**Four-rotor camera drone: product brief**

**Who it is for**
- Hobby fliers who want live aerial pictures from a ready-built aircraft.
- They change batteries and propellers themselves, in the field.

**Size and rating**
- 350 mm class, measured diagonally between rotor axes.
- With propellers off: at most 440 mm across and 200 mm high.
- Ready to fly: at most 1 kg.
- 11.1 V supply, rated 530 W. Packs must suit customers' three-cell chargers (XT60 and JST XH plugs).

**Flight**
- Full thrust at least twice the weight; at least 8 minutes of hover.
- Holds position and heading by itself.
- The pilot can see which way it faces.

**Camera**
- Tilts by remote control from 30° up to 60° down.
- No visible rotor shake in the picture.
- At least 10 mm above flat ground at every tilt.
- Works with our ground unit: 2.4 GHz control, 5.8 GHz picture, recorded on the ground.

**Use and abuse**
- Dry weather, 0 to 40 °C.
- Stands on an 8° slope.
- Takes a landing of three times its weight on one side.
- The camera stays attached in a 20 g landing shock.
- Battery change without tools. No propeller may fit the wrong rotor.

**Making it**
- 20,000 a year, factory cost at most US$160 with battery.
- We are a plastics moulder and die caster with a small turning shop and a board line.
- We have no coil winding.
- Final assembly is by hand, with screwdrivers and bench presses. No soldering there.

## Design

**What the weight asks of each rotor**

At the 1 kg limit each rotor carries 9.81 / 4 = 2.45 N in hover and must reach 4.9 N. With rotor axes 175 mm from the centre, neighbours stand 175 × √2 = 247 mm apart. A 230 mm propeller would leave 17 mm between tips and, at equal speed, ask (230 / 183)^5 = 3.1 times the power of a 183 mm one. I take 183 mm, which leaves 64 mm.

A geared motor could be smaller, but it adds wear and noise four times over. I drive each propeller directly with an outrunner on a 22 × 12 mm stator, wound for 1,200 rpm/V. Its torque constant is 9.55 / 1,200 = 0.008 N·m/A, so 12 A gives 0.095 N·m. Four motors draw 4 × 12 × 11.1 = 533 W, the rated input. I estimate 6.9 N per rotor at full speed, still to be tested.

For hover at my estimated 883 g, the ideal power is about 12.5 W per rotor, 50 W in all. With some 38% overall efficiency that is 132 W, and the electronics take at least 5 W more. A 2,200 mAh pack holds 24.4 Wh; 80% of it lasts 8.5 minutes. At 30C it delivers 66 A against the motors' 56 A peak.

**An arm that points forward**

I can fly with the camera between two arms or along one. Between two arms the view is clear. Along one arm, that arm becomes a pointer, and one red lamp among three green ones marks it. I choose the pointer, because a lost heading costs the customer an aircraft. The price is that the front pod stands 27° above the lens axis when the camera looks level, so a 120° lens sees it. At 30° up it stands in the middle of the picture.

Front and rear rotors turn clockwise, the others anticlockwise, so that their torques cancel.

**Two shells instead of a frame**

Tubes and plates with a cover would mean more pieces and more hand work. At 20,000 a year two ABS mouldings pay, and they are skin and frame at once: 1.6 mm walls, parted at the widest line, with 20 screws from below. Full thrust bends an arm, 88 mm from the centre, by 6.9 × 87 = 600 N·mm. A 36 mm oval tube with this wall sees about 0.4 MPa, so moulding and handling set the wall. Slides form four slanted vents in each flank of each arm root. Each speed controller lies over six air slots in the arm's underside.

**The pack, the bay and the door**

The common 105 mm pack would need a bay some 30 mm longer and would draw the mass aft. I use a short pack, 74 × 33 × 26 mm, lying in a tunnel that is 35 × 28 mm at its front and widens toward the rear. Foam pads hold it at both ends. The door folds down 85° on a 3 mm pin, and a thumb frees its 1.2 mm latch hook.

**Motors we can make**

Stators are bought, since we wind nothing, and so are magnets and bearings. Most of the rest suits our shops. The base and rotor cap are A380 die castings, finished by turning; bar stock would waste metal and time. The magnets' yoke is turned from steel tube. The stainless shaft is headed in two blows, hardened and ground.

The 3.99 mm journal slides through two 4 × 9 × 4 mm bearings, so the finished bell goes in without pressing on their balls. A clip and washer under the lower bearing carry the thrust. A wave washer above the upper one takes up the play.

The shaft's collar drives the propeller: a 6.2 mm square on clockwise rotors, a 7 mm hexagon on the others, so neither propeller seats on the wrong motor. Above a seated hub stand 6.2 mm of stud, and over a wrong propeller on a 2 mm collar the nut would still catch 4.2 mm of them. The collar and its pocket in the hub are therefore 6.8 mm tall, which lifts a wrong propeller 0.6 mm past the stud's end. Clockwise rotors have left-hand M5 threads, so a lagging nut tightens. A 2 mm bar through the nut is the only tool. Propellers are moulded in glass-filled nylon.

**Hanging the camera**

A two-axis brushless gimbal would steady the horizon, but it needs two more motors and their controller. The cost aim rules it out. One small servo tilts the camera instead. The camera weighs about 18 g and hangs 23 mm below its pivot: 0.018 × 9.81 × 0.023 = 0.004 N·m, against 0.02 N·m rated.

The servo hides in a red polycarbonate bracket under a plate, and the plate hangs on four silicone posts, 6 mm thick and 29.8 mm long. With about 40 g on them and E near 1.7 MPa, 12EI/L³ gives a sideways resonance near 11 Hz. Rotors hover near 97 Hz. Up and down the posts are stiffer, about 64 Hz, so they filter little there.

In a 20 g shock the hung mass pulls 0.040 × 9.81 × 20 = 8 N. Two steel pins with washers catch the plate after 2.5 mm.

The pivot stands 58 mm above the floor, and the bezel's edge sweeps 43 mm around it. At 70° down the barrel's tail comes within 1 mm of the plate's rim, which ends the travel.

**Standing and landing**

Two glass-filled nylon skids plug 12 mm deep into the belly. I put the centre of mass at 120 mm height, 0.5 mm aft of the skids' middle. An 8° slope moves its line by 120 × tan 8° = 17 mm, and each foot is flat for 22 mm either way. For a landing on one skid each leg takes 15 N at a 17.6 mm lever: 264 N·mm, or about 8 MPa at the belly, and 10 in the compass leg, which a channel weakens. Damp glass-filled nylon bears about 100.

The right skid's front leg also houses the compass, about 115 mm from the middle of the main board, away from its currents.

**Wires and assembly**

The main board shares out battery current through a 25 A fuse to each arm. Two 5 V converters keep flight electronics apart from servo and camera. Arm leads are soldered to the board on the bench; in the shell all connections are then plugs. All four speed controllers are identical, and the main board sets their direction. Four motors at their 16 A peak would draw 64 A through the 60 A battery plug, so the firmware limits each speed controller to 14 A: 56 A for all four, which leaves 4 A for the electronics and for error.

Lamp windows and skids go into the lower shell first, then the camera mount, drawn in by the posts' tails. Video board, speed controllers and motors follow, then the main board and flight controller. The upper shell closes it; propellers, battery and door come last. For service the propellers come off first; then the upper shell lifts off, and the satellite module's lead is long enough to lay it aside.

**Check against the brief**

- Class: met, 350 mm.
- Size: met, 391.5 mm over the pods and 184 mm to the nuts.
- Mass: 883 g estimated; to be weighed.
- Supply: met, 11.1 V and nominally 530 W, with XT60 and JST XH.
- Thrust and hover: about 3 times the weight estimated; to be tested. Hover isn't shown: 8.5 minutes is too near the 8 asked, and if the test falls short the pack needs more capacity.
- Position hold and visible heading: provided for; to be tested.
- Tilt: range met, 35° up and 70° down. The pod in the upward picture stays open: the buyer must be asked, and a no means moving the camera's view between two arms.
- Rotor shake: to be tested, above all vertically, where the posts pass about three quarters of it; if it shows, they must be made softer.
- Ground clearance: met, over 14 mm at the worst tilt.
- Ground unit: both bands match; control protocol and picture coding must still be matched to it, and range to be tested.
- Dry weather: suits the open vents and motors; heat at 40 °C and hover time on a pack at 0 °C to be tested.
- Slope: met on the estimated centre of mass, with the limit near 10°.
- Landing on one side: the skid leg holds by calculation; its ABS sockets are to be tested.
- 20 g shock: to be tested, mainly the pins' grip in the belly.
- Battery change: met.
- Propeller fit: met; a wrong propeller stands 6.8 mm high on the collar, and the nut can't reach the 6.2 mm of stud.
- Volume: the processes suit 20,000 a year.
- Final assembly: met, no soldering.
- Cost: not costed; parts and shop time must be summed against US$160 before release. The single tilt axis, cast motor parts, two-shell body and identical speed controllers serve it.

I accept one weak spot: the short pack is less common than the long one. Another stays open. Servo and video leads have the same four-pin plug, so an assembler could swap them; the servo has only three wires, and its plug and socket must become three-pin ones. The two leads that plug into the video board can be swapped likewise, so one of them must get a five-pin plug and socket there.

I don't accept a fire risk: no fuse guards the inlet. A fuse on the main board would come after the plug and could stop all four motors, so before release the pack's own protection must be shown to cut off a short, yet carry 60 A in flight. The model doesn't have this yet: its pack has protection, but no proven trip current.

design.py (build123d, millimetres) builds the pieces and their assembly, and ends with product, the parts list, where each made piece names the folder of its shop programs. Its other words: bodies: what moves as one, the first standing still; joins: how the copies of a body hold; joints: a tree, each at 0 in the pose drawn; after: joints that move first; holds_by: the pair that keeps a setting, or hand, or load; flexible: thin and springy; stops: copies that meet at the end of a range; cables: drawn only; order: each copy with the way it comes from, and how far; show: about six seconds of the product at work; limbs: a latch, tab or flap that bends as part of its piece; yearly: how many are made in a year; spec: the ratings, loads, sizes and flows of such a product; drives: what moves each axis; tools: tool points with their payload; balances: it walks, flies, swims or balances. Part 1 of 3:

FILE: design.py
"""Quadcopter camera drone, 350 mm class: two moulded shells, four 2212 outrunners and a tilting barrel camera."""

import functools
import math

from build123d import *


# ---------------------------------------------------------------- layout
MOTOR_R = 175  # centre to each rotor axis
SEAM_Z = 129  # the shells' parting, above the floor; heights in the shells count from it
ARMS = {"right": 0, "rear": 90, "left": 180, "front": 270}
BLADE_ANGLE = {"right": 87, "rear": 78, "left": 16, "front": -38}
CLOCKWISE = ("rear", "front")  # right and left turn the other way, on mirrored propellers, so that it holds its heading
PIVOT_Z, TILT = 58, 23  # the camera's pivot above the floor, and how far it looks down
TILT_UP, TILT_DOWN = 35, 70
DRAFT, PIN_DRAFT = 1, 0.55

# ---------------------------------------------------------------- skin
WALL, ROOT_R = 1.6, 0.5
CROWN, WAIST = 22, 57.5  # half height at the centre; centre to the rim between two arms
ARM_RIBS = [(88, 18.6, 18), (113, 16, 15.8), (138, 12.2, 11.2), (163, 10.6, 9)]  # the arm's cage: radius, half width, half height
ARM_FULL, WAIST_FULL = (0.55, 0.55), (0.5, 0.4)  # fullness of a rib at its ridge and at its rim; 0.55 is an ellipse
BLEND_LEAD, BLEND_TRAIL = 13, (1.2, 1.1, 0.8, 0.8)  # how far the blend keeps the direction of the waist, and of the arm
RIM_DRAFT = 2
POD_D, POD_H, POD_EDGE, POD_OPENING = 41.5, 9.3, 7.2, 29.2
VENT_FIRST, VENT_PITCH, VENT_COUNT = 51.6, 3, 4  # along an arm
VENT_LENGTH, VENT_WIDTH, VENT_SLANT = 7.2, 1.2, 29
VENT_FROM, VENT_STEP, VENT_TO = 26.4, 1.5, 33.5  # the mould's blades end just inside the wall, each further in than the last
LIP_H, LIP_OUT, LIP_IN, LIP_PLAY = 1, 0.95, 1.55, 0.2  # the lip's faces lie this far inside the skin

# ---------------------------------------------------------------- inside the shells
SCREW_D, SCREW_PILOT, SCREW_CLEAR, SCREW_HEAD, SCREW_HEAD_H = 2.2, 1.8, 2.4, 4.2, 1.8  # ST2.2 thread-forming screws
BOSS_D, WELL_D, WELL_BORE, WELL_FLOOR, RIB = 4.6, 7.2, 4.8, 2, 1
SHELL_SCREWS = [(69, 16.5, 7), (69, -16.5, 7), (143, 7, 7), (143, -7, 7), (192, 0, 6.5)]  # along and across an arm, depth of the pilot
UPPER_RIBS = [(80, 12), (102, 10.5), (124, 8.5), (153, 2.9)]  # along an arm, height of the rib's edge; the last keeps the motor's leads off its bell
SEAT_Z, SEAT_FLOOR, SEAT_D, SEAT_BORE, SEAT_FENCE = -3.5, 2.5, 8.4, 6.2, 2
CLIP_ROOM_D, CLIP_ROOM_H = 8.4, 1.6
SPRUE_D, SPRUE_Z, DRILL_POINT = 4.4, 20.2, 118  # the sprue is drilled off up to SPRUE_Z
LAMP_R, LAMP_L, LAMP_W, LAMP_Z, LAMP_FLANGE, LAMP_PLAY = 97, 16, 6, -14, 1.3, 0.1
LOWER_RIBS, LOWER_RIB_Z, REST_D = (69, 121), -7, 2.6  # along an arm; a post on each bears an end of the speed controller
AIR_L, AIR_W, AIR_PITCH, AIR_ROWS = 10, 2, 4.5, (77.5, 113.5)  # three slots in each row let air through under the boards
POD_AIR_D, POD_AIR_R = 4, 10.5  # four holes under each motor

# ---------------------------------------------------------------- belly
BELLY_TOP = -3
BOX_W, BOX_L, BOX_R, BOX_Z = 72.8, 70.8, 2, -24.5
BAY_W, BAY_R, BAY_Z, COVE, COVE_END = 40.6, 7.5, -53.4, 2.4, 22
UNDER_Z, SKIRT_END = -51.9, -24  # behind its front skirt the bay's underside is raised, so that the camera plate swings free
GATE_D, GATE_Y = 6, -28  # the stub of the sprue, ahead of the plate
HOOD_END, HOOD_R, HOOD_Z = 66, 14, -21.5  # over the door
TUNNEL_W, TUNNEL_FRONT, TUNNEL_R, TUNNEL_FLOOR, TUNNEL_ROOF, TUNNEL_DRAFT = 35, -32.9, 5.5, -49.8, -21.8, 0.55  # at its front: 2 wider and higher than the pack
ROOF_W, ROOF_Z = 39.2, -19.3  # the belly's floor is raised over the battery
WINDOW_AT, WINDOW_W, WINDOW_L = (-26.5, 5), 6, 8  # lets the camera's plugs through belly and plate
DOOR_Z, DOOR_H, DOOR_WALL, DOOR_FRONT = -21.8, 30.3, 1.4, 35.3
CHEEK_X, CHEEK_TOP = -8.8, -2.5  # the padded stop in the door, beside the battery's plug
HINGE_Y, HINGE_Z, KNUCKLE_R, KNUCKLE_T, KNUCKLE_PLAY = 29, -56.8, 3.2, 3, 0.2  # the door folds down about its lower edge
HINGE_LUG_X, HINGE_LUG_BACK, HINGE_LUG_Z, DOOR_SWING = 14.7, 34.3, -64, 85
KNUCKLE_X = HINGE_LUG_X - KNUCKLE_T - KNUCKLE_PLAY
PIN_D, PIN_L, PIN_HEAD, PIN_HEAD_H, PIN_PRESS = 3, 32, 5, 1, 0.05
CATCH_X, CATCH_Y, CATCH_W, CATCH_H = -24, 29, 3, 4.5
LATCH_T, LATCH_TOP, LATCH_H, LATCH_HOOK, LATCH_PRELOAD = 1.6, -3.4, 16, 1.2, 0.04  # a thumb presses it in, toward the bay
LATCH_TIP, LATCH_ROOT, LATCH_ROOT_L, LATCH_SWING = 25.5, 49.5, 3, 4.6

# ---------------------------------------------------------------- skids
SKID_W, SKID_T, SKID_L, SKID_TOP_L, SKID_EDGE, SKID_DRAFT = 6.4, 5, 58, 46, 0.9, 0.6
SKID_HEEL, SKID_CORNER = 6.5, 6  # outer and inner radius at the foot, to stand on 10 degrees
SKID_X, SKID_KNEE, SKID_SHOULDER, SKID_FOOT_X, SKID_BEND, SKID_LEAN_TO = 30.8, 94, (40.2, 84.5), 48.4, 9, 76
SKID_SOCKET, SKID_PLAY = 12, 0.2
TAB_T, TAB_SEAT, TAB_END, TAB_SCREW, TAB_PILOT = 2, 3.9, 30, 26.8, 7  # a tab on each leg is sunk in the belly and screwed from below
SKID_TOP, TAB_TOP = SEAM_Z + BOX_Z + SKID_SOCKET, SEAM_Z + BOX_Z + TAB_SEAT
SKID_Y = (SKID_TOP_L - SKID_T) / 2
SKID_AFT = 2  # the skids stand under the centre of mass, which the battery draws aft
COMPASS, COMPASS_AT, COMPASS_PLAY = (6, 12, 2.4), (45.8, -22.1, 21), 0.2  # sunk in the right skid's front leg, far from the motor currents
CHANNEL_W, CHANNEL_H, PLUG_SLOT = 1.5, 1.8, (6.6, 3.8)  # grips the compass's lead, which leaves by the top of the leg's socket

# ---------------------------------------------------------------- motor; heights count from its mounting face
CAN_D, CAN_TOP, RING_BORE, RING_Z = 28, 29, 26.2, 7.5
CAP_FLANGE, CAP_T, CAP_RIM, CAP_HUB_D, CAP_HUB_Z, CAP_NOSE_D = 1, 2, 1.5, 8, 24, 5.8
RING_H = CAN_TOP - CAP_FLANGE - RING_Z
CAP_SLOTS, CAP_SLOT_W, CAP_SLOT_DRAFT = [(10.2, 48), (6.8, 36)], 1.7, 4  # radius and arc of the two rings of four slots
BASE_D, BASE_T, BASE_HOLES = 26, 3.5, [(8, 0), (-8, 0), (0, 9.5), (0, -9.5)]  # M3 on the 16 x 19 cross of 22-size motors
BASE_AIR_D, BASE_AIR_R = 4, 9.6  # four holes let the air through the windings
TUBE_D, TUBE_STEP_D, TUBE_TOP, TUBE_LIP_D = 11, 12.6, 23.5, 7.6
TUBE_RELIEF_D, TUBE_RELIEF_Z = 10.98, 18  # the stator grips below the upper bearing and doesn't pinch it
BEARING_D, BEARING_W, BEARING_RACE, BEARING_PLAY, BEARING_TOP = 9, 4, 5.6, 0.01, 22.6  # 684
BEARING_SEAT, SHIELD_D, SHIELD_SINK = 8.99, 7.6, 0.2
SPACER_D, SPACER_BORE, SPACER_EDGE, SPACER_H = 8.9, 7, 0.2, BEARING_TOP - 2 * BEARING_W
STATOR_D, STATOR_Z, STATOR_H, YOKE_D, TEETH, TOOTH_W, SHOE_T, SHOE_ARC = 22, 10, 12, 14, 12, 2, 0.8, 23
COIL_W, COIL_END, LEAD_Z, LEAD_R = 3.6, 2.2, 5.4, 12
MAGNETS, MAGNET_ARC, MAGNET_T, MAGNET_H, GLUE = 14, 20, 1.75, 13, 0.05
MAGNET_TOP = STATOR_Z + (STATOR_H + MAGNET_H) / 2
FINGER_H, FINGER_PLAY, FINGER_DRAFT = 1.5, 0.04, 2  # the magnets stop on the cap's rim, between its fourteen fingers
BEARING_BORE, SHAFT_PLAY = 4, 0.01  # the journal is ground h6 to slide in the 684s, whose inner rings lie between wave washer and clip
SHAFT_D, SHAFT_END, HUB_Z = BEARING_BORE - SHAFT_PLAY, -2.4, 36.2
NECK_D, NECK_BORE, NECK_Z = 4.5, 4.6, 28  # half a millimetre over the journal, so that the shaft stops on a shoulder in the cap
COLLAR_AF, COLLAR_D, COLLAR_H, STUD_D, STUD_PITCH, STUD_BLANK, STUD_FROM, STUD_TOP = 7, 7.5, 6.8, 5, 0.8, 4.48, 44.2, 54.2  # M5; the collar lifts a wrong propeller past the stud's end
SQUARE_AF, SQUARE_D = 6.2, 8.2  # clockwise rotors have a square collar, the others a hexagon: no propeller seats on the wrong motor
SHIM_D, SHIM_T, CLIP_D, CLIP_T, GROOVE_D, GROOVE_W = 6, 0.5, 7, 0.6, 3.2, 0.65  # DIN 6799 3.2
WAVE_BORE, WAVE_D, WAVE_T, WAVE_H = 4.1, 6, 0.1, 0.6  # preloads the bearings and takes up 0.3 either way
NOSE_Z, GROOVE_Z = BEARING_TOP + WAVE_H, -SHIM_T - CLIP_T
DIMPLE_D, DIMPLE_H, NUT_MARK = 2, 0.5, 0.3  # the marks of a left-hand thread
PRESS, LEAD_IN = 0.03, 0.3

# ---------------------------------------------------------------- propeller and nut
HUB_D, HUB_H, HUB_MID, HUB_PLAY = 11.5, 11.8, 3.6, 0.15
# radius; leading edge y, z; trailing edge y, z; thickness
BLADE = [(3.5, -3.3, 5.4, 3.3, 2, 2.6), (15, -4, 5.9, 9, -0.8, 2.4), (30, -4, 6.3, 14.5, -3.2, 2.2), (45, -4, 6.4, 16, -3.5, 2),
         (60, -4, 6.1, 14.5, -2.1, 1.8), (75, -4, 5.4, 10.8, 0.2, 1.5), (91.5, -4, 4.2, 3.8, 3.2, 1.2)]
BLADE_EDGE, CAMBER = 0.7, 0.03  # the trailing edge keeps the thinnest land that the mould fills
NUT_H, NUT_EDGE = 10.3, 0.2
NUT_THREAD, NUT_DRILL, NUT_CORE = 7.4, 8.6, 4.2
TOMMY_D, TOMMY_Z, TOMMY_ANGLE = 2, 7.8, 10  # a bar through this cross hole tightens the nut to 0.6 N m

# ---------------------------------------------------------------- camera mount; bracket and camera count from the pivot
POST_D, POST_X, POST_Y = 6, 25.5, 14
POST_NECK, POST_HEAD, POST_LIP, POST_CONE, TAIL_D, TAIL_L = 4, 7, 1.2, 3, 2.4, 10  # the button in the belly, and the tail that draws it in
POST_SEAT, POST_FLANGE, POST_FLANGE_T = 5, 9, 1.5  # under the plate
KEEPER_X, KEEPER_Y, KEEPER_HOLE, KEEPER_DROP, KEEPER_GRIP, KEEPER_BOSS = 24.5, -4.5, 6.5, 2.5, 8, 6.4  # two anti-drop pins catch the plate in a hard landing
WASHER_BORE, WASHER_D, WASHER_T = 3.2, 9, 0.8  # ISO 7093 M3
PLATE_W, PLATE_L, PLATE_R, PLATE_H, PLATE_Z = 65, 42, 5, 4.5, 74.7
KEEPER_Z = PLATE_Z - WALL - KEEPER_DROP - WASHER_T
KEEPER_L, WASHER_SEAT = SEAM_Z + BOX_Z + KEEPER_GRIP - KEEPER_Z, WASHER_BORE + PIN_PRESS
INSERT_X, INSERT_D, INSERT_L, INSERT_BOSS = 13, 3, 3, 6  # M2 inserts
LUG_W, LUG_R, LUG_DRAFT = 14.6, 7, 0.6
FLANGE_W, FLANGE_T, STUB_D = 33, 1.5, 3.85
BUSH_BORE, BUSH_OD, BUSH_L, BUSH_FLANGE, BUSH_T, BUSH_CH, BUSH_SEAT, BUSH_PRESS = 4, 5.5, 4, 9.5, 0.75, 0.5, 8.25, 0.05
SERVO_H, SERVO_W, SERVO_NOSE, SERVO_CORNER, SERVO_PLAY = 12.2, 8, 4.1, 2.5, 0.1
SERVO_COLLAR, OUTPUT_D, OUTPUT_AF, OUTPUT_FROM, OUTPUT_TO = 6.4, 5, 4, 3.4, 9.2
SERVO_TOP = PLATE_Z - WALL - PIVOT_Z
FLANGE_TOP = PLATE_Z - INSERT_L - PIVOT_Z

# ---------------------------------------------------------------- camera
BARREL_Z, BARREL_WALL = -23, 1.5
BARREL = [(-17.5, 13.6), (3, 14.6), (17, 11.2)]  # along the axis, radius
BARREL_EDGE, TAIL_CROWN = 2.5, 1
EAR_IN, EAR_OUT, EAR_R, EAR_BASE, EAR_FOOT, DECK_RISE = 7.7, 11.1, 6.4, (-14, 13), -16, 0.15
FACE_Y, BEZEL_D, BEZEL_EDGE, RING_D, GLASS_D = -23, 28.6, 1.2, 11.6, 4.6
SPIGOT_R, SPIGOT_L, BEAD, BEAD_W, BEAD_AT, LENS_GRIP = 12.6, 3.5, 0.4, 1.4, 0.4, 0.3
TAIL_SLOTS, TAIL_SLOT_W, TAIL_SLOT_H = (-3, 0, 3), 10, 1.3  # let the sensor's heat out
LENS_D, ELEMENT_D, HOLDER_D, HOLDER_FROM = 12, 8, 13.6, -14  # M12 x 0.5
CARD, CARD_T, CARD_GRIP, SENSOR_Y = 17, 1, 1.3, -6.5  # the sensor board
CAMERA_SCREWS, CAMERA_PILOT = [(-1.5, -17), (11.2, -25)], 9.5
CORD_D, CORD_THROAT, CORD_SLOT = 1.4, 1.1, (4.4, 2.4)  # the camera's lead, the mouth of its grips, and its way through the deck
EAR_GRIP, PLATE_GRIP = (8, -6.8), (-22.2, 7)  # hold the two ends of its service loop

# ---------------------------------------------------------------- electrics
VOLTS, MOTOR_AMPS, BOARD_T = 11.1, 12, 1.6
MAIN_Z, MAIN_W, MAIN_L, TONGUE_W, TONGUE_ENDS = -5, 56, 60, 28, (-46, 65)
MAIN_HOLES = [(x, y) for x in (-21, 21) for y in (-24, 24)] + [(-11, 60.5), (11, 60.5)]  # the last two take the push and pull of the battery's plug
OUTLET_R = {"right": 24.5, "rear": 38, "left": 24.5, "front": 24.5}
OUTLET_Y, WIRE_HOLE, SIGNAL_HOLE, SIGNAL_PITCH = 5.5, 1.6, 0.7, 2.8
XT60_AT, XT60_W, XT60_T, XT60_H, XT60_GRIP, XT60_PITCH, XT60_PIN, XT60_HOLE = (-4, 55), 15.6, 8.2, 16, 8, 7.2, 3.5, 4.5  # XT60
XT30, MR30 = (2, 5, 10, 11), (3, 3.5, 11.5, 13)  # poles, their pitch, width of the body, pitch of its two pegs
MINI_H, MINI_L, MINI_GRIP, MINI_BACK, MINI_PIN, MINI_HOLE, PEG_BACK, PEG_HOLE = 5.2, 9, 6, 13.1, 2, 1.9, 3.1, 1  # what XT30 and MR30 share
MINI_PLUG_L, SLEEVE_L = 6.5, 3.5  # a plug's body, and the sleeves on its solder cups
USB_AT, USB_WINDOW = (7.5, 51.5), (9, 12)  # micro USB, behind the battery door
GH_PITCH, GH_T, GH_H, GH_PLUG_H, FOUR_WIRES = 1.25, 4.2, 4.2, 6, (1.5, 0.5, -0.5, -1.5)  # JST GH; where its wires stand, in pitches
SOCKET_X, SOCKET_Y = 24.4, 13.8
SOCKETS = {"video": (-SOCKET_X, -SOCKET_Y, 0, 4), "servo": (-SOCKET_X, SOCKET_Y, 0, 4), "compass": (SOCKET_X, -SOCKET_Y, 180, 4), "receiver": (13.6, -25.4, 90, 3),
           "satellite": (SOCKET_X, SOCKET_Y, 180, 6)}  # place, turn, pins; neighbours on the right differ in pins, so that their leads can't be swapped
FC_W, FC_HOLES, FC_LIFT, STACKER_Y, STACKER_PINS, STACKER_L, STACKER_W = 36, 30.5, 5, -13, 10, 13.1, 3.2  # the 30.5 mm flight controller pattern
COVER_W, COVER_TOP, COVER_SKIRT, COVER_WALL = 40, 4.5, 3.6, 1.2
ESC_R, ESC_Z, ESC_L, ESC_W, ESC_HOLES, ESC_SOCKET = 95, -3, 56, 24, [(-8.5, 8.7), (-1.5, -8.7)], (-7.6, 2.2, 270)
VIDEO_R, VIDEO_Z, VIDEO_W, VIDEO_HOLES, VIDEO_SOCKET_Y = 49, -10.5, 27, 20, 10.5  # in the left arm's root, between its vents; the 20 mm pattern
SINK_L, SINK_W, SINK_H, SINK_BASE, SINK_FINS, SINK_FIN = 21, 14, 5, 1, 6, 0.8
AERIAL_R, AERIAL_Z, AERIAL_D, AERIAL_L, CRADLE_Y = 51.5, -1, 3.6, 28, 7  # the video aerial, along the front left waist
GPS_Z, GPS_W, GPS_T, GPS_HOLES, PATCH_W, PATCH_H = 11, 32, 1, 26, 18, 4
RECEIVER, RECEIVER_Y, TAPE_T = (22, 14, 6), -37, 1
PACK_W, PACK_L, PACK_H, PACK_R = 33, 74, 26, 2  # packs 72 to 76 long, and to 35 x 28, go in
PACK_TAIL, PACK_TAIL_X, PACK_WIRE, BALANCE = (3.8, 7.2, 4), 14.8, 3.2, (10.8, 4.6, 6)  # the leads' sleeve; JST XH
FRONT_PAD, FRONT_FITTED, DOOR_PAD, DOOR_FITTED = (22, 20, 6), 4, (8, 22, 4), 3  # the small pad is of firmer foam
CHEEK_Y = TUNNEL_FRONT + FRONT_FITTED + PACK_L + DOOR_FITTED
MAIN_TOP, ESC_TOP = MAIN_Z + BOARD_T, ESC_Z + BOARD_T
FC_Z = MAIN_TOP + FC_LIFT

UP = (Align.CENTER, Align.CENTER, Align.MIN)
DOWN = (Align.CENTER, Align.CENTER, Align.MAX)


def tan(degrees):
    return math.tan(math.radians(degrees))


def stud(d, z0, z1, draft=DRAFT):
    """A round boss or core pin: d across at its free end z0, growing by its draft toward z1."""
    plane, h = Plane((0, 0, z0), x_dir=(1, 0, 0), z_dir=(0, 0, z1 - z0)), abs(z1 - z0)
    return Solid.make_cone(d / 2, d / 2 + h * tan(draft), h, plane) if draft else Solid.make_cylinder(d / 2, h, plane)


def core_hole(d, mouth, end):
    """What a thin core pin leaves: d across at its mouth, narrowing toward its end."""
    return stud(d - 2 * abs(end - mouth) * tan(PIN_DRAFT), end, mouth, PIN_DRAFT)


def prism(sketch, z0, z1, draft=DRAFT):
    """The sketch laid at z0 and drawn to z1, narrowing by its draft."""
    face, h = sketch.faces()[0], abs(z1 - z0)
    face = face if face.normal_at().Z > 0 else -face
    solid = Solid.extrude_taper(face, (0, 0, h), draft) if draft else Solid.extrude(face, (0, 0, h))
    return (solid if solid.center().Z * (z1 - z0) > 0 else solid.mirror(Plane.XY)).moved(Pos(0, 0, z0))


def oblong(w, l, r=0, x=0, y=0):
    with BuildSketch() as outline:
        with Locations((x, y)):
            RectangleRounded(w, l, r) if r else Rectangle(w, l)
    return outline.sketch


def slot(length, width, x=0, y=0):
    with BuildSketch() as outline:
        with Locations((x, y)):
            SlotOverall(length, width)
    return outline.sketch


def turned(profile):
    """A piece turned about z from its half section, (radius, z) corner by corner."""
    with BuildPart() as part:
        with BuildSketch(Plane.XZ):
            Polygon(*profile, align=None)
        revolve(axis=Axis.Z)
    return part.part


def sector(r0, r1, arc):
    """A piece of a ring, about +x."""
    with BuildSketch() as piece:
        Circle(r1)
        Circle(r0, mode=Mode.SUBTRACT)
        Polygon((0, 0), (2 * r1, -2 * r1 * tan(arc / 2)), (2 * r1, 2 * r1 * tan(arc / 2)), align=None, mode=Mode.INTERSECT)
    return piece.sketch


def at_height(edge, z):
    return all(abs((edge @ t).Z - z) < 1e-3 for t in (0, 0.5, 1))


def on_arms(*shapes):
    return [shape.rotate(Axis.Z, angle) for angle in ARMS.values() for shape in shapes]


def corners(w, l):
    return [(x * w / 2, y * l / 2) for x in (-1, 1) for y in (-1, 1)]


# ================================================================ shells
def skin_rib(ridge, rim, top, side):
    """The four control points of a quarter section, from the ridge down to the rim."""
    out = Vector(rim.X - ridge.X, rim.Y - ridge.Y, 0)
    flank = (Vector(0, 0, 1) - out.normalized() * tan(RIM_DRAFT)) * ridge.Z * side
    return [ridge, ridge + out * top, rim + flank, rim]


def star(inset):
    """The upper half of the dome with its four arms: on each side of an arm a tapered patch, and a blend that crosses the diagonal without a crease."""
    arm = [skin_rib(Vector(r, 0, h - inset), Vector(r, w - inset, 0), *ARM_FULL) for r, w, h in ARM_RIBS]
    w = (WAIST - inset) / math.sqrt(2)
    waist = skin_rib(Vector(0, 0, CROWN - inset), Vector(w, w, 0), WAIST_FULL[0], WAIST_FULL[1] - inset / 40)
    along = BLEND_LEAD / (3 * WAIST_FULL[0] * w)
    lead = [p + Vector(1, -1, 0) * BLEND_LEAD + (waist[min(i + 1, 3)] - p) * (3 - i) * along for i, p in enumerate(waist)]
    trail = [p + (p - q) * k for p, q, k in zip(arm[0], arm[1], BLEND_TRAIL)]
    side = [Face.make_bezier_surface(cage) for cage in ([waist, lead, trail, arm[0]], arm)]
    neck = Edge.make_bezier(*arm[-1])
    end = Face(Wire([neck, neck.mirror(Plane.XZ), Edge.make_line(neck @ 1, neck.mirror(Plane.XZ) @ 1)]))
    faces = on_arms(*side, *(face.mirror(Plane.XZ) for face in side), end)
    rim = Wire([edge for face in faces for edge in face.edges() if abs((edge @ 0.5).Z) < 1e-6])
    return Solid(Shell([*faces, Face(rim)])).fix()


@functools.cache
def half_body(inset, side=1):
    """Dome, arms and pods on one side of the seam, inset from the skin."""
    if side < 0:
        return half_body(inset).mirror(Plane.XY)
    r, h = POD_D / 2 - inset, POD_H - inset
    with BuildPart() as pod:
        with BuildSketch(Plane.XZ) as section:
            Polygon((0, 0), (r, 0), (r - h * tan(RIM_DRAFT), h), (0, h), align=None)
            fillet(section.vertices().group_by(Axis.Y)[-1].sort_by(Axis.X)[-1], POD_EDGE - inset)
        revolve(axis=Axis.Z)
    with BuildPart() as body:
        add(star(inset))
        with PolarLocations(MOTOR_R, 4):
            add(pod.part)
    return body.solid()


def seam_band(outer, inner, height):
    """A band that follows the seam, between two insets."""
    edge = [half_body(inset).faces().filter_by(Plane.XY).sort_by(Axis.Z)[0].outer_wire() for inset in (outer, inner)]
    return Solid.extrude(Face(edge[0], [edge[1]]), (0, 0, height))


def vent_blades(sides=(-1, 1)):
    """The slanted slots in the flanks of the arm on +x."""
    with BuildPart() as blades:
        for side in sides:
            for k in range(VENT_COUNT):
                with BuildSketch(Plane.XZ.offset(-side * VENT_TO)):
                    with Locations((VENT_FIRST + k * VENT_PITCH, 0)):
                        SlotOverall(VENT_LENGTH, VENT_WIDTH, rotation=90 + VENT_SLANT)
                extrude(amount=side * (VENT_TO - VENT_FROM + k * VENT_STEP))
    return blades.solids()


def cross_rib(r, edge, root, span=60):
    """A rib across an arm, RIB thick at its free edge."""
    return prism(oblong(RIB + 2 * abs(root - edge) * tan(0.6), span, x=r), root, edge, 0.6)


def sprue_stub(d, point, root):
    """What the drill leaves of a sprue that hangs from root"""
    return turned([(0, point), (d / 2, point - d / 2 / tan(DRILL_POINT / 2)), (d / 2, root), (0, root)])


def make_upper_shell():
    top = CROWN + 1
    with BuildPart() as fittings:
        for x, y, _ in SHELL_SCREWS:
            with Locations((x, y)):
                add(stud(BOSS_D, 0, top))
            if y:
                add(prism(oblong(RIB + 0.3, 6, x=x, y=y + math.copysign(4, y)), POD_H + 3, 0, 0.6))  # ties the boss to the wall
        for r, edge in UPPER_RIBS:
            add(cross_rib(r, edge, top))
        with Locations((GPS_HOLES / 2, GPS_HOLES / 2)):
            add(stud(BOSS_D, GPS_Z + GPS_T, top))
        add(half_body(WALL / 2), mode=Mode.INTERSECT)
    pilots = [core_hole(SCREW_PILOT, 0, depth).moved(Pos(x, y)) for x, y, depth in SHELL_SCREWS]
    pilots.append(core_hole(SCREW_PILOT, GPS_Z + GPS_T, GPS_Z + 7.5).moved(Pos(GPS_HOLES / 2, GPS_HOLES / 2)))
    opening = stud(POD_OPENING, -1, POD_H + 1, 0).moved(Pos(MOTOR_R, 0))
    with BuildPart() as shell:
        add(half_body(0))
        add(half_body(WALL), mode=Mode.SUBTRACT)
        add(on_arms(*fittings.solids()))
        add(seam_band(LIP_OUT - LIP_PLAY, WALL + 0.4, LIP_H + LIP_PLAY), mode=Mode.SUBTRACT)  # the lip's rebate
        add(on_arms(opening, *pilots, *vent_blades()), mode=Mode.SUBTRACT)
        add(sprue_stub(SPRUE_D, SPRUE_Z, CROWN - WALL / 2))
    return shell.part


def belly(inset):
    """The box under the dome, with the hood over the battery door."""
    top = BELLY_TOP + inset / 2
    return [prism(oblong(BOX_W - 2 * inset, BOX_L - 2 * inset, max(BOX_R - inset, 0.8)), top, BOX_Z + inset),
            prism(oblong(BAY_W - 2 * inset, HOOD_END - inset, HOOD_R - inset, y=(HOOD_END - inset) / 2), top, HOOD_Z + inset)]


def bay():
    """The battery bay's outside: flush with the box in front, square behind, coved into the box at its sides."""
    with BuildSketch() as plan:
        Rectangle(BAY_W, BOX_L)
        fillet(plan.vertices().group_by(Axis.Y)[0], BAY_R)
    flare = COVE + 0.2
    with BuildPart() as part:
        add(prism(oblong(BAY_W + 2 * flare, BOX_L + 2 * flare, BAY_R + flare), BOX_Z + 0.5, BOX_Z - COVE - 1, 45))
        add(prism(oblong(BOX_W, BOX_L / 2 + COVE_END, y=(COVE_END - BOX_L / 2) / 2), BELLY_TOP, BAY_Z), mode=Mode.INTERSECT)
        add(prism(plan.sketch, BELLY_TOP, BAY_Z))
        skirt = WALL + (BELLY_TOP - BAY_Z) * tan(DRAFT)
        add(prism(oblong(BAY_W - 2 * skirt, BOX_L - 2 * skirt, BAY_R - skirt), BAY_Z, UNDER_Z), mode=Mode.SUBTRACT)
        add(prism(oblong(BOX_W, BOX_L, y=SKIRT_END + BOX_L / 2), BAY_Z, UNDER_Z), mode=Mode.SUBTRACT)
    return part.part


def hinge_lugs():
    """They carry the door's pin, and their backs stop the open door."""
    front = HINGE_Y - KNUCKLE_R
    return [prism(oblong(KNUCKLE_T, HINGE_LUG_BACK - front, x=x, y=(HINGE_LUG_BACK + front) / 2), UNDER_Z, HINGE_LUG_Z, 0.6) for x in (-HINGE_LUG_X, HINGE_LUG_X)]


def hinge_bore(d, z):
    return stud(d, -BAY_W, BAY_W, 0).moved(Plane.YZ.location * Pos(HINGE_Y, z))


def hood_windows():
    """For the battery's socket, and for a USB plug."""
    return [prism(oblong(w, l, 0.5, *at), HOOD_Z, ROOF_Z + 1, 0) for (w, l), at in (((XT60_T + 0.8, XT60_W + 0.8), XT60_AT), (USB_WINDOW, USB_AT))]


def keeper_holes(grow=0):
    return [stud(PIN_D - PIN_PRESS + 2 * grow, BOX_Z, BOX_Z + KEEPER_GRIP + grow, 0).moved(Pos(x, KEEPER_Y)) for x in (-KEEPER_X, KEEPER_X)]


def air_slots(r):
    return [prism(slot(AIR_L, AIR_W, r, k * AIR_PITCH), LOWER_RIB_Z, -CROWN) for k in (-1, 0, 1)]


def tunnel(end=HOOD_END + 5):
    """The battery's room, opening toward the rear by its draft."""
    grow = (end - TUNNEL_FRONT) * tan(TUNNEL_DRAFT)
    with BuildPart() as room:
        with BuildSketch(Plane.XY.offset(BAY_Z)) as plan:
            Polygon((-TUNNEL_W / 2, TUNNEL_FRONT), (TUNNEL_W / 2, TUNNEL_FRONT), (TUNNEL_W / 2 + grow, end), (-TUNNEL_W / 2 - grow, end), align=None)
            fillet(plan.vertices().group_by(Axis.Y)[0], TUNNEL_R)
        extrude(amount=-BAY_Z)
        with BuildSketch(Plane.YZ):
            Polygon((TUNNEL_FRONT, TUNNEL_FLOOR), (end, TUNNEL_FLOOR - grow), (end, TUNNEL_ROOF + grow), (TUNNEL_FRONT, TUNNEL_ROOF), align=None)
        extrude(amount=BAY_W, both=True, mode=Mode.INTERSECT)
    return room.part


def screw_wells(grow=0):
    """The counterbores of one arm's shell and motor screws, open underneath."""
    low = -CROWN - 1
    wells = [stud(WELL_BORE + 2 * grow, grow - WELL_FLOOR, low).moved(Pos(x, y)) for x, y, _ in SHELL_SCREWS]
    return wells + [stud(SEAT_BORE + 2 * grow, SEAT_Z - SEAT_FLOOR + grow, -POD_H - 1).moved(Pos(MOTOR_R + x, y)) for x, y in BASE_HOLES]


def skid_sockets(grow=0):
    """Four times the socket of a leg, the recess of its tab and the pilot of its screw; grown, the walls round them."""
    side, seat, rooms = 2 * (SKID_PLAY + grow), BOX_Z + TAB_SEAT, []
    for x, hand in corners(2 * SKID_X, 2):
        rooms += [prism(oblong(SKID_W + side, SKID_T + side, 0.5 + grow / 2, x, hand * SKID_Y), BOX_Z, BOX_Z + SKID_SOCKET + grow, PIN_DRAFT),
                  prism(oblong(SKID_W + side, TAB_END - SKID_Y + side, 0.5 + grow / 2, x, hand * (TAB_END + SKID_Y) / 2), BOX_Z, seat + grow, PIN_DRAFT),
                  core_hole(SCREW_PILOT + 2 * grow, seat, seat + TAB_PILOT + grow).moved(Pos(x, hand * TAB_SCREW))]
    return [room.moved(Pos(0, SKID_AFT)) for room in rooms]


def lamp_outline(grow):
    return slot(LAMP_L + 2 * grow, LAMP_W + 2 * grow, LAMP_R)


def video_fittings():
    """The video board's four bosses, and the two cradles of its aerial."""
    low = -CROWN - 1
    with BuildPart() as fittings:
        with Locations([(x - VIDEO_R, y) for x, y in corners(VIDEO_HOLES, VIDEO_HOLES)]):
            add(stud(BOSS_D, VIDEO_Z, low))
        with Locations(Rot(0, 0, 225)):
            add([prism(oblong(AERIAL_D + 2.4, RIB + 0.4, x=AERIAL_R, y=y), -POD_H, AERIAL_Z, 0.6) for y in (-CRADLE_Y, CRADLE_Y)])
            add(stud(AERIAL_D + 2 * GLUE, -AERIAL_L / 2, AERIAL_L / 2, 0).moved(Plane.XZ.location * Pos(AERIAL_R, AERIAL_Z)), mode=Mode.SUBTRACT)
        add(half_body(WALL / 2, -1), mode=Mode.INTERSECT)
    return fittings.solids()


def make_lower_shell():
    low, floor = -CROWN - 1, BOX_Z + WALL
    with BuildPart() as fittings:
        with Locations([(x, y) for x, y, _ in SHELL_SCREWS]):
            add(stud(WELL_D, 0, low))
        with Locations([(ESC_R + x, y) for x, y in ESC_HOLES]):
            add(stud(BOSS_D, ESC_Z, low))
        for r in LOWER_RIBS:
            add([cross_rib(r, LOWER_RIB_Z, low), stud(REST_D, ESC_Z, low, 0.6).moved(Pos(r, 0))])
        add(prism(lamp_outline(LAMP_FLANGE + 0.4), low, LAMP_Z))
        with Locations([(MOTOR_R + x, y) for x, y in BASE_HOLES]):
            add(stud(SEAT_D, SEAT_Z, -POD_H))
        with Locations((MOTOR_R, 0)):
            with PolarLocations(0, 4, 45):
                add(prism(oblong(8, RIB + 0.2, x=BASE_D / 2 + 0.25 + 4), -POD_H, SEAT_Z + SEAT_FENCE, 0.6))  # centres the motor
        add(half_body(WALL / 2, -1), mode=Mode.INTERSECT)
    holes = [stud(SCREW_CLEAR, 1, -WELL_FLOOR - 1, 0).moved(Pos(x, y)) for x, y, _ in SHELL_SCREWS]
    holes += [stud(3.3, SEAT_Z + 1, SEAT_Z - SEAT_FLOOR - 1, 0).moved(Pos(MOTOR_R + x, y)) for x, y in BASE_HOLES]
    holes += [stud(POD_AIR_D, -POD_H - 1, SEAT_Z).moved(Pos(MOTOR_R, 0) * at) for at in PolarLocations(POD_AIR_R, 4, 45)]
    holes += [core_hole(SCREW_PILOT, ESC_Z, ESC_Z - 9).moved(Pos(ESC_R + x, y)) for x, y in ESC_HOLES]
    holes += [prism(lamp_outline(0.01), LAMP_Z + 1, low, 0.6), stud(CLIP_ROOM_D, SEAT_Z - CLIP_ROOM_H, SEAT_Z).moved(Pos(MOTOR_R, 0))]
    holes += [air for r in AIR_ROWS for air in air_slots(r)]
    with BuildPart() as roof:
        add(belly(WALL / 2))
        add(prism(oblong(ROOF_W, 2 * HOOD_END), floor, ROOF_Z), mode=Mode.INTERSECT)
    with BuildPart() as shell:
        add(half_body(0, -1))
        add([*belly(0), bay()])
        add([half_body(WALL, -1), *belly(WALL)], mode=Mode.SUBTRACT)
        add(roof.part)
        add([*on_arms(*fittings.solids()), *video_fittings()])
        add(seam_band(LIP_OUT, LIP_IN, LIP_H))
        for x, y in MAIN_HOLES + corners(FC_HOLES, FC_HOLES):
            with Locations((x, y)):
                add(stud(BOSS_D, MAIN_Z, ROOF_Z if abs(x) < ROOF_W / 2 else floor))
                add(core_hole(SCREW_PILOT, MAIN_Z, ROOF_Z), mode=Mode.SUBTRACT)
        add([*skid_sockets(WALL), *(stud(KEEPER_BOSS, BOX_Z + KEEPER_GRIP + WALL, floor).moved(Pos(x, KEEPER_Y)) for x in (-KEEPER_X, KEEPER_X))])
        add([*skid_sockets(), *keeper_holes(), tunnel()], mode=Mode.SUBTRACT)
        with Locations(corners(2 * POST_X, 2 * POST_Y)):
            add(turned([(0, BOX_Z), (POST_NECK / 2 + 0.5, BOX_Z), (POST_NECK / 2, BOX_Z + 0.5), (POST_NECK / 2, floor), (0, floor)]), mode=Mode.SUBTRACT)
        catch = prism(oblong(CATCH_W, CATCH_W, x=CATCH_X - CATCH_W / 2, y=CATCH_Y + CATCH_W / 2), BOX_Z, BOX_Z - CATCH_H, 0.6)
        add([*hinge_lugs(), catch, sprue_stub(GATE_D, UNDER_Z - 0.1, UNDER_Z + WALL / 2).moved(Pos(0, GATE_Y))])
        add([hinge_bore(PIN_D - PIN_PRESS, HINGE_Z), *hood_windows(), prism(oblong(WINDOW_W, WINDOW_L, 1.5, *WINDOW_AT), BOX_Z, floor, 0),
             prism(oblong(*PLUG_SLOT, 0.5, SKID_X, SKID_AFT - SKID_Y), BOX_Z + SKID_SOCKET - 1, BOX_Z + SKID_SOCKET + WALL, 0)], mode=Mode.SUBTRACT)
        add([*air_slots(-VIDEO_R), *(core_hole(SCREW_PILOT, VIDEO_Z, VIDEO_Z - 5.5).moved(Pos(x - VIDEO_R, y)) for x, y in corners(VIDEO_HOLES, VIDEO_HOLES))], mode=Mode.SUBTRACT)
        add(on_arms(*screw_wells(), *vent_blades()), mode=Mode.SUBTRACT)
        add(on_arms(*holes), mode=Mode.SUBTRACT)
    return shell.part


def make_lamp_window():
    """Flush with the arm's underside, under the speed controller's lamp; its flange lies on z = 0."""
    with BuildPart() as plug:
        add(prism(lamp_outline(-LAMP_PLAY), LAMP_Z, -CROWN, 0.6))
        add(half_body(0, -1), mode=Mode.INTERSECT)
    with BuildPart() as window:
        with Locations((-LAMP_R, 0, -LAMP_Z)):
            add(plug.part)
            add(prism(lamp_outline(LAMP_FLANGE), LAMP_Z, LAMP_Z + 1.2))
            add(prism(lamp_outline(-WALL), LAMP_Z + 1.2, LAMP_Z - 1), mode=Mode.SUBTRACT)
        fillet(window.edges().filter_by(lambda edge: at_height(edge, -1)), ROOT_R)
    return window.part


def behind_bay():
    """All that lies behind the door's front edge, down to its knuckles."""
    depth = HINGE_Z + KNUCKLE_R - DOOR_Z
    return prism(oblong(2 * BAY_W, BAY_W, y=DOOR_FRONT + depth * tan(0.6) + BAY_W / 2), depth, 0, 0.6)


def door_cup(inset):
    """The door's outline, run on forward."""
    shrink = (BELLY_TOP - DOOR_Z) * tan(DRAFT) + inset
    return prism(oblong(BAY_W - 2 * shrink, HOOD_END - shrink, HOOD_R - shrink, y=(HOOD_END - shrink) / 2), 0, inset - DOOR_H)


def over_latch(x):
    """The room above the latch, outside x: the latch dips to pass under the belly."""
    with BuildPart() as room:
        with BuildSketch(Plane.YZ.offset(x)):
            Polygon((LATCH_TIP - 2, 0), (LATCH_TIP - 2, LATCH_TOP), (DOOR_FRONT + 2, LATCH_TOP), (LATCH_ROOT - 2, 0), align=None)
        extrude(amount=-3 * CATCH_W)
    return room.part


def door_knuckles():
    top, front, back = HINGE_Z + KNUCKLE_R - DOOR_Z, HINGE_Y - KNUCKLE_R, DOOR_FRONT + 10
    neck = [(DOOR_FRONT + z * tan(0.6), z) for z in (-DOOR_H, top)]
    with BuildPart() as knuckles:
        with BuildSketch(Plane.YZ) as side:
            Polygon((front, top), (front + 0.1, top - 2 * KNUCKLE_R), (DOOR_FRONT - 2, top - 2 * KNUCKLE_R), (back, -DOOR_H), *neck, align=None)
            fillet(side.vertices().group_by(Axis.Y)[0], KNUCKLE_R - 0.1)
        extrude(amount=BAY_W, both=True)
        add(Compound([prism(oblong(KNUCKLE_T, 2 * back, x=x), -DOOR_H, top - 2 * KNUCKLE_R - 1, 0.6) for x in (-KNUCKLE_X, KNUCKLE_X)]), mode=Mode.INTERSECT)
    return knuckles.solids()


def make_battery_door():
    """A cup that closes the bay, with two knuckles underneath and a press latch on the left; its rim lies on z = 0."""
    floor, wall = DOOR_WALL - DOOR_H, DOOR_WALL / 2 - BAY_W / 2 + (BELLY_TOP - DOOR_Z) * tan(DRAFT)
    out, root = CATCH_X - LATCH_PRELOAD, LATCH_ROOT + LATCH_ROOT_L
    with BuildPart() as latch:
        with BuildSketch() as plan:
            Polygon((out + LATCH_T, LATCH_TIP), (out + 0.4, LATCH_TIP), (CATCH_X - LATCH_HOOK, CATCH_Y - 0.6), (CATCH_X - LATCH_HOOK, CATCH_Y), (out, CATCH_Y),
                    (out, LATCH_ROOT + 1), (wall, root + 1), (wall, LATCH_ROOT), (out + LATCH_T, LATCH_ROOT), align=None)
            fillet(plan.vertices().sort_by_distance((out + LATCH_T, LATCH_ROOT))[0], 0.8)
        extrude(amount=LATCH_TOP - LATCH_H, taper=0.6)
        add(over_latch(out + LATCH_T + 1), mode=Mode.SUBTRACT)
    with BuildPart() as cheek:  # takes the pack's end on a foam pad
        add(prism(oblong(BAY_W / 2, HOOD_END - CHEEK_Y, x=CHEEK_X - BAY_W / 4, y=(HOOD_END + CHEEK_Y) / 2), floor, CHEEK_TOP, 0.6))
        add(prism(oblong(BAY_W / 2, HOOD_END - CHEEK_Y, x=CHEEK_X - DOOR_WALL - BAY_W / 4, y=(HOOD_END + CHEEK_Y) / 2 + DOOR_WALL), CHEEK_TOP, floor, 0.6), mode=Mode.SUBTRACT)
        add(door_cup(DOOR_WALL / 2), mode=Mode.INTERSECT)
    with BuildPart() as door:
        add(door_cup(0))
        add(door_cup(DOOR_WALL), mode=Mode.SUBTRACT)
        add(behind_bay(), mode=Mode.INTERSECT)
        fillet(door.edges().filter_by(lambda edge: at_height(edge, floor) and (edge @ 0.5).Y > DOOR_FRONT + 1), ROOT_R)
        add([latch.part, cheek.part, *door_knuckles()])
        add(hinge_bore(PIN_D + KNUCKLE_PLAY, HINGE_Z - DOOR_Z), mode=Mode.SUBTRACT)
    return door.part


def pin_profile(length, seat=0):
    """seat: the diameter of a step under the head, for a washer."""
    r, head = PIN_D / 2, PIN_HEAD / 2
    neck = [(seat / 2, 0), (seat / 2, WASHER_T), (r, WASHER_T + LEAD_IN)] if seat else [(r, 0)]
    return [(0, -PIN_HEAD_H), (head - LEAD_IN, -PIN_HEAD_H), (head, LEAD_IN - PIN_HEAD_H), (head, 0), *neck, (r, length - 2 * LEAD_IN), (r - LEAD_IN, length), (0, length)]


def make_hinge_pin():
    """Its head bears on z = 0, and the knurl behind it grips the first lug."""
    return turned(pin_profile(PIN_L))


def make_keeper_pin():
    """Its washer is pressed on against the head, at z = 0; its other end is knurled, and bottoms in the belly."""
    return turned(pin_profile(KEEPER_L, WASHER_SEAT))


def skid_line():
    """The middle of a skid's leg seen from the front, run on past both ends."""
    splay = (SKID_FOOT_X - SKID_SHOULDER[0]) / SKID_SHOULDER[1]
    with BuildLine() as line:
        FilletPolyline((SKID_X, SKID_TOP + 30), (SKID_X, SKID_KNEE), SKID_SHOULDER, (SKID_FOOT_X + 30 * splay, -30), radius=SKID_BEND)
    return line.wire()


def skid_outline(inset, sole, corner):
    """A skid seen from the side: its legs lean together from the foot up to SKID_LEAN_TO, and run on upright."""
    with BuildSketch() as outline:
        side = [(SKID_L / 2 - inset, sole), (SKID_TOP_L / 2 - inset, SKID_LEAN_TO), (SKID_TOP_L / 2 - inset, SKID_TOP + 10 + inset)]
        Polygon(*side, *[(-y, z) for y, z in side[::-1]], align=None)
        fillet(outline.vertices().group_by(Axis.Y)[1], 60)
        fillet(outline.vertices().group_by(Axis.Y)[0], corner)
    return outline.sketch


def make_skid():
    inner, reach = SKID_X - SKID_W / 2, SKID_FOOT_X + SKID_W - SKID_X + SKID_W / 2
    sink, thin = (SKID_FOOT_X - SKID_W / 2 - inner) * tan(SKID_DRAFT), SKID_T - reach * tan(SKID_DRAFT)
    with BuildPart() as skid:
        with BuildSketch(Plane.YZ.offset(inner)):
            add(skid_outline(0, -sink, SKID_HEEL))
        extrude(amount=reach, taper=SKID_DRAFT)
        with BuildSketch(Plane.YZ.offset(inner + reach)):
            add(skid_outline(thin, thin - sink, SKID_CORNER))
        extrude(amount=-reach - 1, taper=SKID_DRAFT, mode=Mode.SUBTRACT)
        with BuildSketch(Plane.XZ):
            make_face(skid_line().offset_2d(SKID_W / 2).edges())
        extrude(amount=SKID_L, both=True, mode=Mode.INTERSECT)
        split(bisect_by=Plane.XY.offset(SKID_TOP), keep=Keep.BOTTOM)
        flanks = [face for face in skid.faces() if abs(face.normal_at().X) > 0.5]
        fillet([edge for edge in skid.edges() if sum(edge in face.edges() for face in flanks) == 1 and (edge @ 0.5).Z < SKID_TOP - 0.1], SKID_EDGE)
        for hand in (-1, 1):
            with BuildSketch(Plane.XY.offset(TAB_TOP)):
                with Locations((SKID_X, hand * (SKID_Y + TAB_END) / 2)):
                    RectangleRounded(SKID_W - 0.4, TAB_END - SKID_Y, SKID_EDGE)
                with Locations((SKID_X, hand * TAB_SCREW)):
                    Circle(SCREW_CLEAR / 2, mode=Mode.SUBTRACT)
            extrude(amount=-TAB_T)
    return skid.part


def skid_band(x, width):
    """A band along the legs, seen from the front, shifted outward by x."""
    with BuildPart() as band:
        with BuildSketch(Plane.XZ):
            make_face(skid_line().offset_2d(width / 2).edges())
        extrude(amount=SKID_L, both=True)
    return band.part.moved(Pos(x, 0))

def compass_room():
    """The pocket in the front leg's inner face, and the channel from it to the leg's top."""
    x, y, z = COMPASS_AT
    edge = (SKID_T - CHANNEL_W) / 2
    with BuildPart() as room:
        with BuildSketch(Plane.YZ):
            add(skid_outline(edge, 0, SKID_HEEL))
            add(skid_outline(edge + CHANNEL_W, 0, SKID_HEEL), mode=Mode.SUBTRACT)
            Polygon((0, z), (0, SKID_TOP + 1), (-SKID_L, SKID_TOP + 1), (-SKID_L, z), align=None, mode=Mode.INTERSECT)
        extrude(amount=SKID_L)
        add(skid_band(CHANNEL_H - SKID_W, SKID_W), mode=Mode.INTERSECT)
        pocket = oblong(*(size + 2 * COMPASS_PLAY + 0.2 for size in COMPASS[:2]), 0.8, y, z)
        add(prism(pocket, x - 2 * COMPASS[2], x).moved(Plane.YZ.location))
    return room.part


def make_compass_skid():
    """The right skid, with a pod behind its front leg."""
    x, y, z = COMPASS_AT
    with BuildPart() as pod:
        add(prism(oblong(COMPASS[0] + 2 * WALL, COMPASS[1] + 2 * WALL + 0.4, 1.5, y + 0.2, z), x - 2 * COMPASS[2], x + WALL).moved(Plane.YZ.location))
        add(skid_band(0.1, SKID_W), mode=Mode.INTERSECT)
    with BuildPart() as skid:
        add([make_skid(), pod.part])
        add(compass_room(), mode=Mode.SUBTRACT)
    return skid.part


# ================================================================ motor
def make_motor_base():
    c, bore, seat, relief = LEAD_IN, BEARING_SEAT / 2, (TUBE_D + PRESS) / 2, TUBE_RELIEF_D / 2
    with BuildPart() as base:
        add(turned([(bore + c, 0), (BASE_D / 2 - c, 0), (BASE_D / 2, c), (BASE_D / 2, BASE_T), (TUBE_STEP_D / 2, BASE_T), (TUBE_STEP_D / 2, STATOR_Z),
                    (seat, STATOR_Z), (seat, TUBE_RELIEF_Z - c), (relief, TUBE_RELIEF_Z), (relief, TUBE_TOP - c), (relief - c, TUBE_TOP), (TUBE_LIP_D / 2, TUBE_TOP),
                    (TUBE_LIP_D / 2, BEARING_TOP), (bore, BEARING_TOP), (bore, c)]))
        with Locations(BASE_HOLES):
            Cylinder(1.5, BASE_T, align=UP, mode=Mode.SUBTRACT)  # M3
        with PolarLocations(BASE_AIR_R, 4, 45):
            Cylinder(BASE_AIR_D / 2, BASE_T, align=UP, mode=Mode.SUBTRACT)
    return base.part


def make_bearing_spacer():
    with BuildPart() as spacer:
        Cylinder(SPACER_D / 2, SPACER_H, align=UP)
        chamfer(spacer.edges().filter_by(GeomType.CIRCLE), SPACER_EDGE)
        Hole(SPACER_BORE / 2)
    return spacer.part


def cap_slots():
    with BuildSketch() as slots:
        for r, arc in CAP_SLOTS:
            for k in range(4):
                SlotArc(Edge.make_circle(r, start_angle=90 * k + 45 - arc / 2, end_angle=90 * k + 45 + arc / 2), CAP_SLOT_W)
    return slots.sketch


def magnet_pockets(depth):
    """The room for the magnets' ends between the cap's fingers, widening toward its mouth."""
    gap = 2 * tan(MAGNET_ARC / 2)
    near, far = RING_BORE / 2 - 3, RING_BORE / 2 + 2
    half = lambda r: r * gap / 2 + FINGER_PLAY + depth * tan(FINGER_DRAFT)
    with BuildSketch() as pocket:
        Polygon((near, -half(near)), (far, -half(far)), (far, half(far)), (near, half(near)), align=None)
    return [prism(pocket.sketch, MAGNET_TOP - depth, MAGNET_TOP, FINGER_DRAFT).rotate(Axis.Z, 360 * k / MAGNETS) for k in range(MAGNETS)]


def cap_inside():
    """The cast faces, from the nose out to the fingers' tips."""
    under, rim = CAN_TOP - CAP_T, RING_BORE / 2 + PRESS - CAP_RIM
    return [(CAP_NOSE_D / 2 + 0.05, CAP_HUB_Z), (CAP_HUB_D / 2, CAP_HUB_Z), (CAP_HUB_D / 2 + 0.2, under), (rim - 0.2, under), (rim + 0.05, MAGNET_TOP - FINGER_H)]


def make_rotor_cap():
    c, seat, bore, under = LEAD_IN, RING_BORE / 2 + PRESS, (SHAFT_D - PRESS) / 2, CAN_TOP - CAP_T
    with BuildPart() as cap:
        add(turned([(NECK_BORE / 2 + c, CAN_TOP), (NECK_BORE / 2, CAN_TOP - c), (NECK_BORE / 2, NECK_Z), (bore, NECK_Z), (bore, NOSE_Z), (CAP_NOSE_D / 2, NOSE_Z), *cap_inside(),
                    (seat - c, MAGNET_TOP - FINGER_H), (seat, MAGNET_TOP), (seat, CAN_TOP - CAP_FLANGE), (CAN_D / 2, CAN_TOP - CAP_FLANGE), (CAN_D / 2, CAN_TOP - c), (CAN_D / 2 - c, CAN_TOP)]))
        fillet(cap.edges().filter_by(lambda edge: at_height(edge, under)), ROOT_R)
        add([*magnet_pockets(FINGER_H), *(prism(face, CAN_TOP, under, CAP_SLOT_DRAFT) for face in cap_slots().faces())], mode=Mode.SUBTRACT)
    return cap.part


def make_rotor_ring():
    with BuildPart() as ring:
        Cylinder(CAN_D / 2, RING_H, align=UP)
        Hole(RING_BORE / 2)
        chamfer(ring.edges().filter_by(GeomType.CIRCLE).group_by(Axis.Z)[-1].sort_by(SortBy.RADIUS)[0], LEAD_IN)
    return ring.part


def stud_end(left_hand):
    return [(DIMPLE_D / 2, STUD_TOP), (0, STUD_TOP - DIMPLE_H)] if left_hand else [(0, STUD_TOP)]


def collar_outline(clockwise, play=0):
    """What drives the propeller: a square or a hexagon, its corners rounded off"""
    sides, flats, d = (4, SQUARE_AF, SQUARE_D) if clockwise else (6, COLLAR_AF, COLLAR_D)
    with BuildSketch() as outline:
        RegularPolygon((flats + play) / 2, sides, major_radius=False)
        Circle(d / 2 + play, mode=Mode.INTERSECT)
    return outline.sketch


def make_motor_shaft(left_hand=False):
    """A dimple in the stud's end marks the left-hand thread of the clockwise rotors."""
    r, c, collar_top = SHAFT_D / 2, LEAD_IN, HUB_Z + COLLAR_H
    with BuildPart() as shaft:
        add(turned([(0, SHAFT_END), (r - c, SHAFT_END), (r, SHAFT_END + c), (r, GROOVE_Z), (GROOVE_D / 2, GROOVE_Z), (GROOVE_D / 2, GROOVE_Z + GROOVE_W), (r, GROOVE_Z + GROOVE_W),
                    (r, NECK_Z), (NECK_D / 2, NECK_Z), (NECK_D / 2, collar_top), (STUD_BLANK / 2, collar_top), (STUD_BLANK / 2, STUD_FROM), (STUD_D / 2, STUD_FROM),
                    (STUD_D / 2, STUD_TOP - 0.5), (STUD_D / 2 - 0.5, STUD_TOP), *stud_end(left_hand)]))
        with BuildSketch(Plane.XY.offset(HUB_Z)):
            add(collar_outline(left_hand))
        extrude(amount=COLLAR_H)
    return shaft.part


def make_wave_washer():
    """Three waves, at their working height."""
    rise = (WAVE_H - WAVE_T) / 2
    rims = [Edge.make_spline([Vector(d / 2, 0, rise + rise * math.cos(math.radians(3 * a))).rotate(Axis.Z, a) for a in range(0, 360, 10)], periodic=True) for d in (WAVE_BORE, WAVE_D)]
    with BuildPart() as washer:
        extrude(Face.make_surface_from_curves(*rims), amount=WAVE_T, dir=(0, 0, 1))
    return washer.part


def make_stator_core():
    with BuildPart() as core:
        with BuildSketch(Plane.XY.offset(STATOR_Z)):
            Circle(YOKE_D / 2)
            with PolarLocations(0, TEETH):
                Rectangle(STATOR_D / 2 - SHOE_T / 2, TOOTH_W, align=(Align.MIN, Align.CENTER))
                add(sector(STATOR_D / 2 - SHOE_T, STATOR_D / 2, SHOE_ARC))
            Circle(TUBE_D / 2, mode=Mode.SUBTRACT)
        extrude(amount=STATOR_H)
    return core.part


def make_stator_windings():
    inner, outer, low = YOKE_D / 2 + 0.1, STATOR_D / 2 - SHOE_T - 0.25, STATOR_Z - COIL_END
    with BuildPart() as coil:
        with BuildSketch(Plane.YZ.offset(inner)):
            with Locations((0, STATOR_Z + STATOR_H / 2)):
                SlotOverall(STATOR_H + 2 * COIL_END, COIL_W, rotation=90)
                Rectangle(TOOTH_W, STATOR_H, mode=Mode.SUBTRACT)
        extrude(amount=outer - inner)
    with BuildPart() as windings:
        with PolarLocations(0, TEETH):
            add(coil.part)
        add(turned([(inner + 0.4, low - 0.7), (outer - 0.4, low - 0.7), (outer - 0.4, low + 0.3), (inner + 0.4, low + 0.3)]))  # the phases' links
        with Locations((-LEAD_R, 0, LEAD_Z + 0.4)):
            Box(4, 5.6, 3, align=(Align.MIN, Align.CENTER, Align.CENTER))  # sleeved joints of the three leads
    return windings.part


def make_magnet():
    with BuildPart() as magnet:
        with BuildSketch(Plane.XY.offset(MAGNET_TOP - MAGNET_H)):
            add(sector(RING_BORE / 2 - GLUE - MAGNET_T, RING_BORE / 2 - GLUE, MAGNET_ARC))
        extrude(amount=MAGNET_H)
    return magnet.part


def make_sleeve(bore, d, h):
    with BuildPart() as sleeve:
        Cylinder(d / 2, h, align=UP)
        Hole(bore / 2)
    return sleeve.part


def make_bearing_outer():
    """The outer ring with its two shields."""
    r, c = BEARING_D / 2, LEAD_IN
    face = [(BEARING_RACE / 2 + BEARING_PLAY, SHIELD_SINK), (SHIELD_D / 2, SHIELD_SINK), (SHIELD_D / 2, 0), (r - c, 0), (r, c)]
    return turned(face + [(x, BEARING_W - z) for x, z in face[::-1]])


def make_e_clip():
    with BuildPart() as clip:
        with BuildSketch():
            Circle(CLIP_D / 2)
            Circle(GROOVE_D / 2, mode=Mode.SUBTRACT)
            Polygon((0, -1.35), (1, -1.35), (CLIP_D / 2, -2), (CLIP_D / 2, 2), (1, 1.35), (0, 1.35), align=None, mode=Mode.SUBTRACT)
        extrude(amount=CLIP_T)
    return clip.part


def blade_curve(row, face, hand):
    """Control points across a blade, from its round nose to its trailing edge: of its back (face 1), its underside (-1) or the mould's parting between them (0)."""
    _, y0, z0, y1, z1, thick = row
    chord = math.hypot(y1 - y0, z1 - z0)
    points = [(0, 0, 0), (0, 0, 0.5), (0.3, 1.8, 0.75), (0.65, 1.4, 0.35)]  # along the chord, arch, swell
    curve = [(y0 + (y1 - y0) * t, z0 + (z1 - z0) * t + arch * CAMBER * chord + face * swell * thick) for t, arch, swell in points[0 if face else 1:]]
    land = BLADE_EDGE / chord * {1: 0, 0: 0.1, -1: 1}[face]  # how far down the edge, which stands square to the chord
    curve.append((y1 + land * (z1 - z0), z1 + BLADE_EDGE / 2 - land * (y1 - y0)))
    return [(hand * y, z) for y, z in curve]


def make_propeller(hand=1):
    """Seen from above, hand 1 turns clockwise and -1, its mirror image, anticlockwise."""
    with BuildPart() as blade:
        for row in BLADE:
            back, under = blade_curve(row, 1, hand), blade_curve(row, -1, hand)
            with BuildSketch(Plane.YZ.offset(row[0])):
                with BuildLine():
                    Bezier(*back)
                    Line(back[-1], under[-1])
                    Bezier(*under[::-1])
                make_face()
        loft()
    r = HUB_D / 2
    with BuildPart() as propeller:
        add(turned([(0, 0), (r - HUB_MID * tan(3), 0), (r, HUB_MID), (r - (HUB_H - HUB_MID) * tan(DRAFT), HUB_H), (0, HUB_H)]).rotate(Axis.Z, 90))
        with PolarLocations(0, 2):
            add(blade.part)
        Hole((STUD_D + HUB_PLAY) / 2)
        with BuildSketch():
            add(collar_outline(hand > 0, HUB_PLAY))
        extrude(amount=COLLAR_H, mode=Mode.SUBTRACT)
    return propeller.part


def make_dome_nut(left_hand=False):
    """A wide countersink marks the left-hand thread."""
    r, point = HUB_D / 2, NUT_CORE / 2 / tan(70)
    mouth = [(STUD_D / 2, NUT_MARK), (STUD_D / 2 + NUT_MARK, 0)] if left_hand else [(STUD_D / 2, 0)]
    with BuildPart() as nut:
        with BuildSketch(Plane.XZ):
            with BuildLine():
                Polyline((0, NUT_H), (0, NUT_DRILL + point), (NUT_CORE / 2, NUT_DRILL), (NUT_CORE / 2, NUT_THREAD), (STUD_D / 2, NUT_THREAD), *mouth,
                         (r - NUT_EDGE, 0), (r, NUT_EDGE), (r, NUT_H - r))
                RadiusArc((r, NUT_H - r), (0, NUT_H), -r)
            make_face()
        revolve(axis=Axis.Z)
        with Locations((0, 0, TOMMY_Z)):
            Cylinder(TOMMY_D / 2, HUB_D, rotation=(0, 90, 0), mode=Mode.SUBTRACT)
    return nut.part
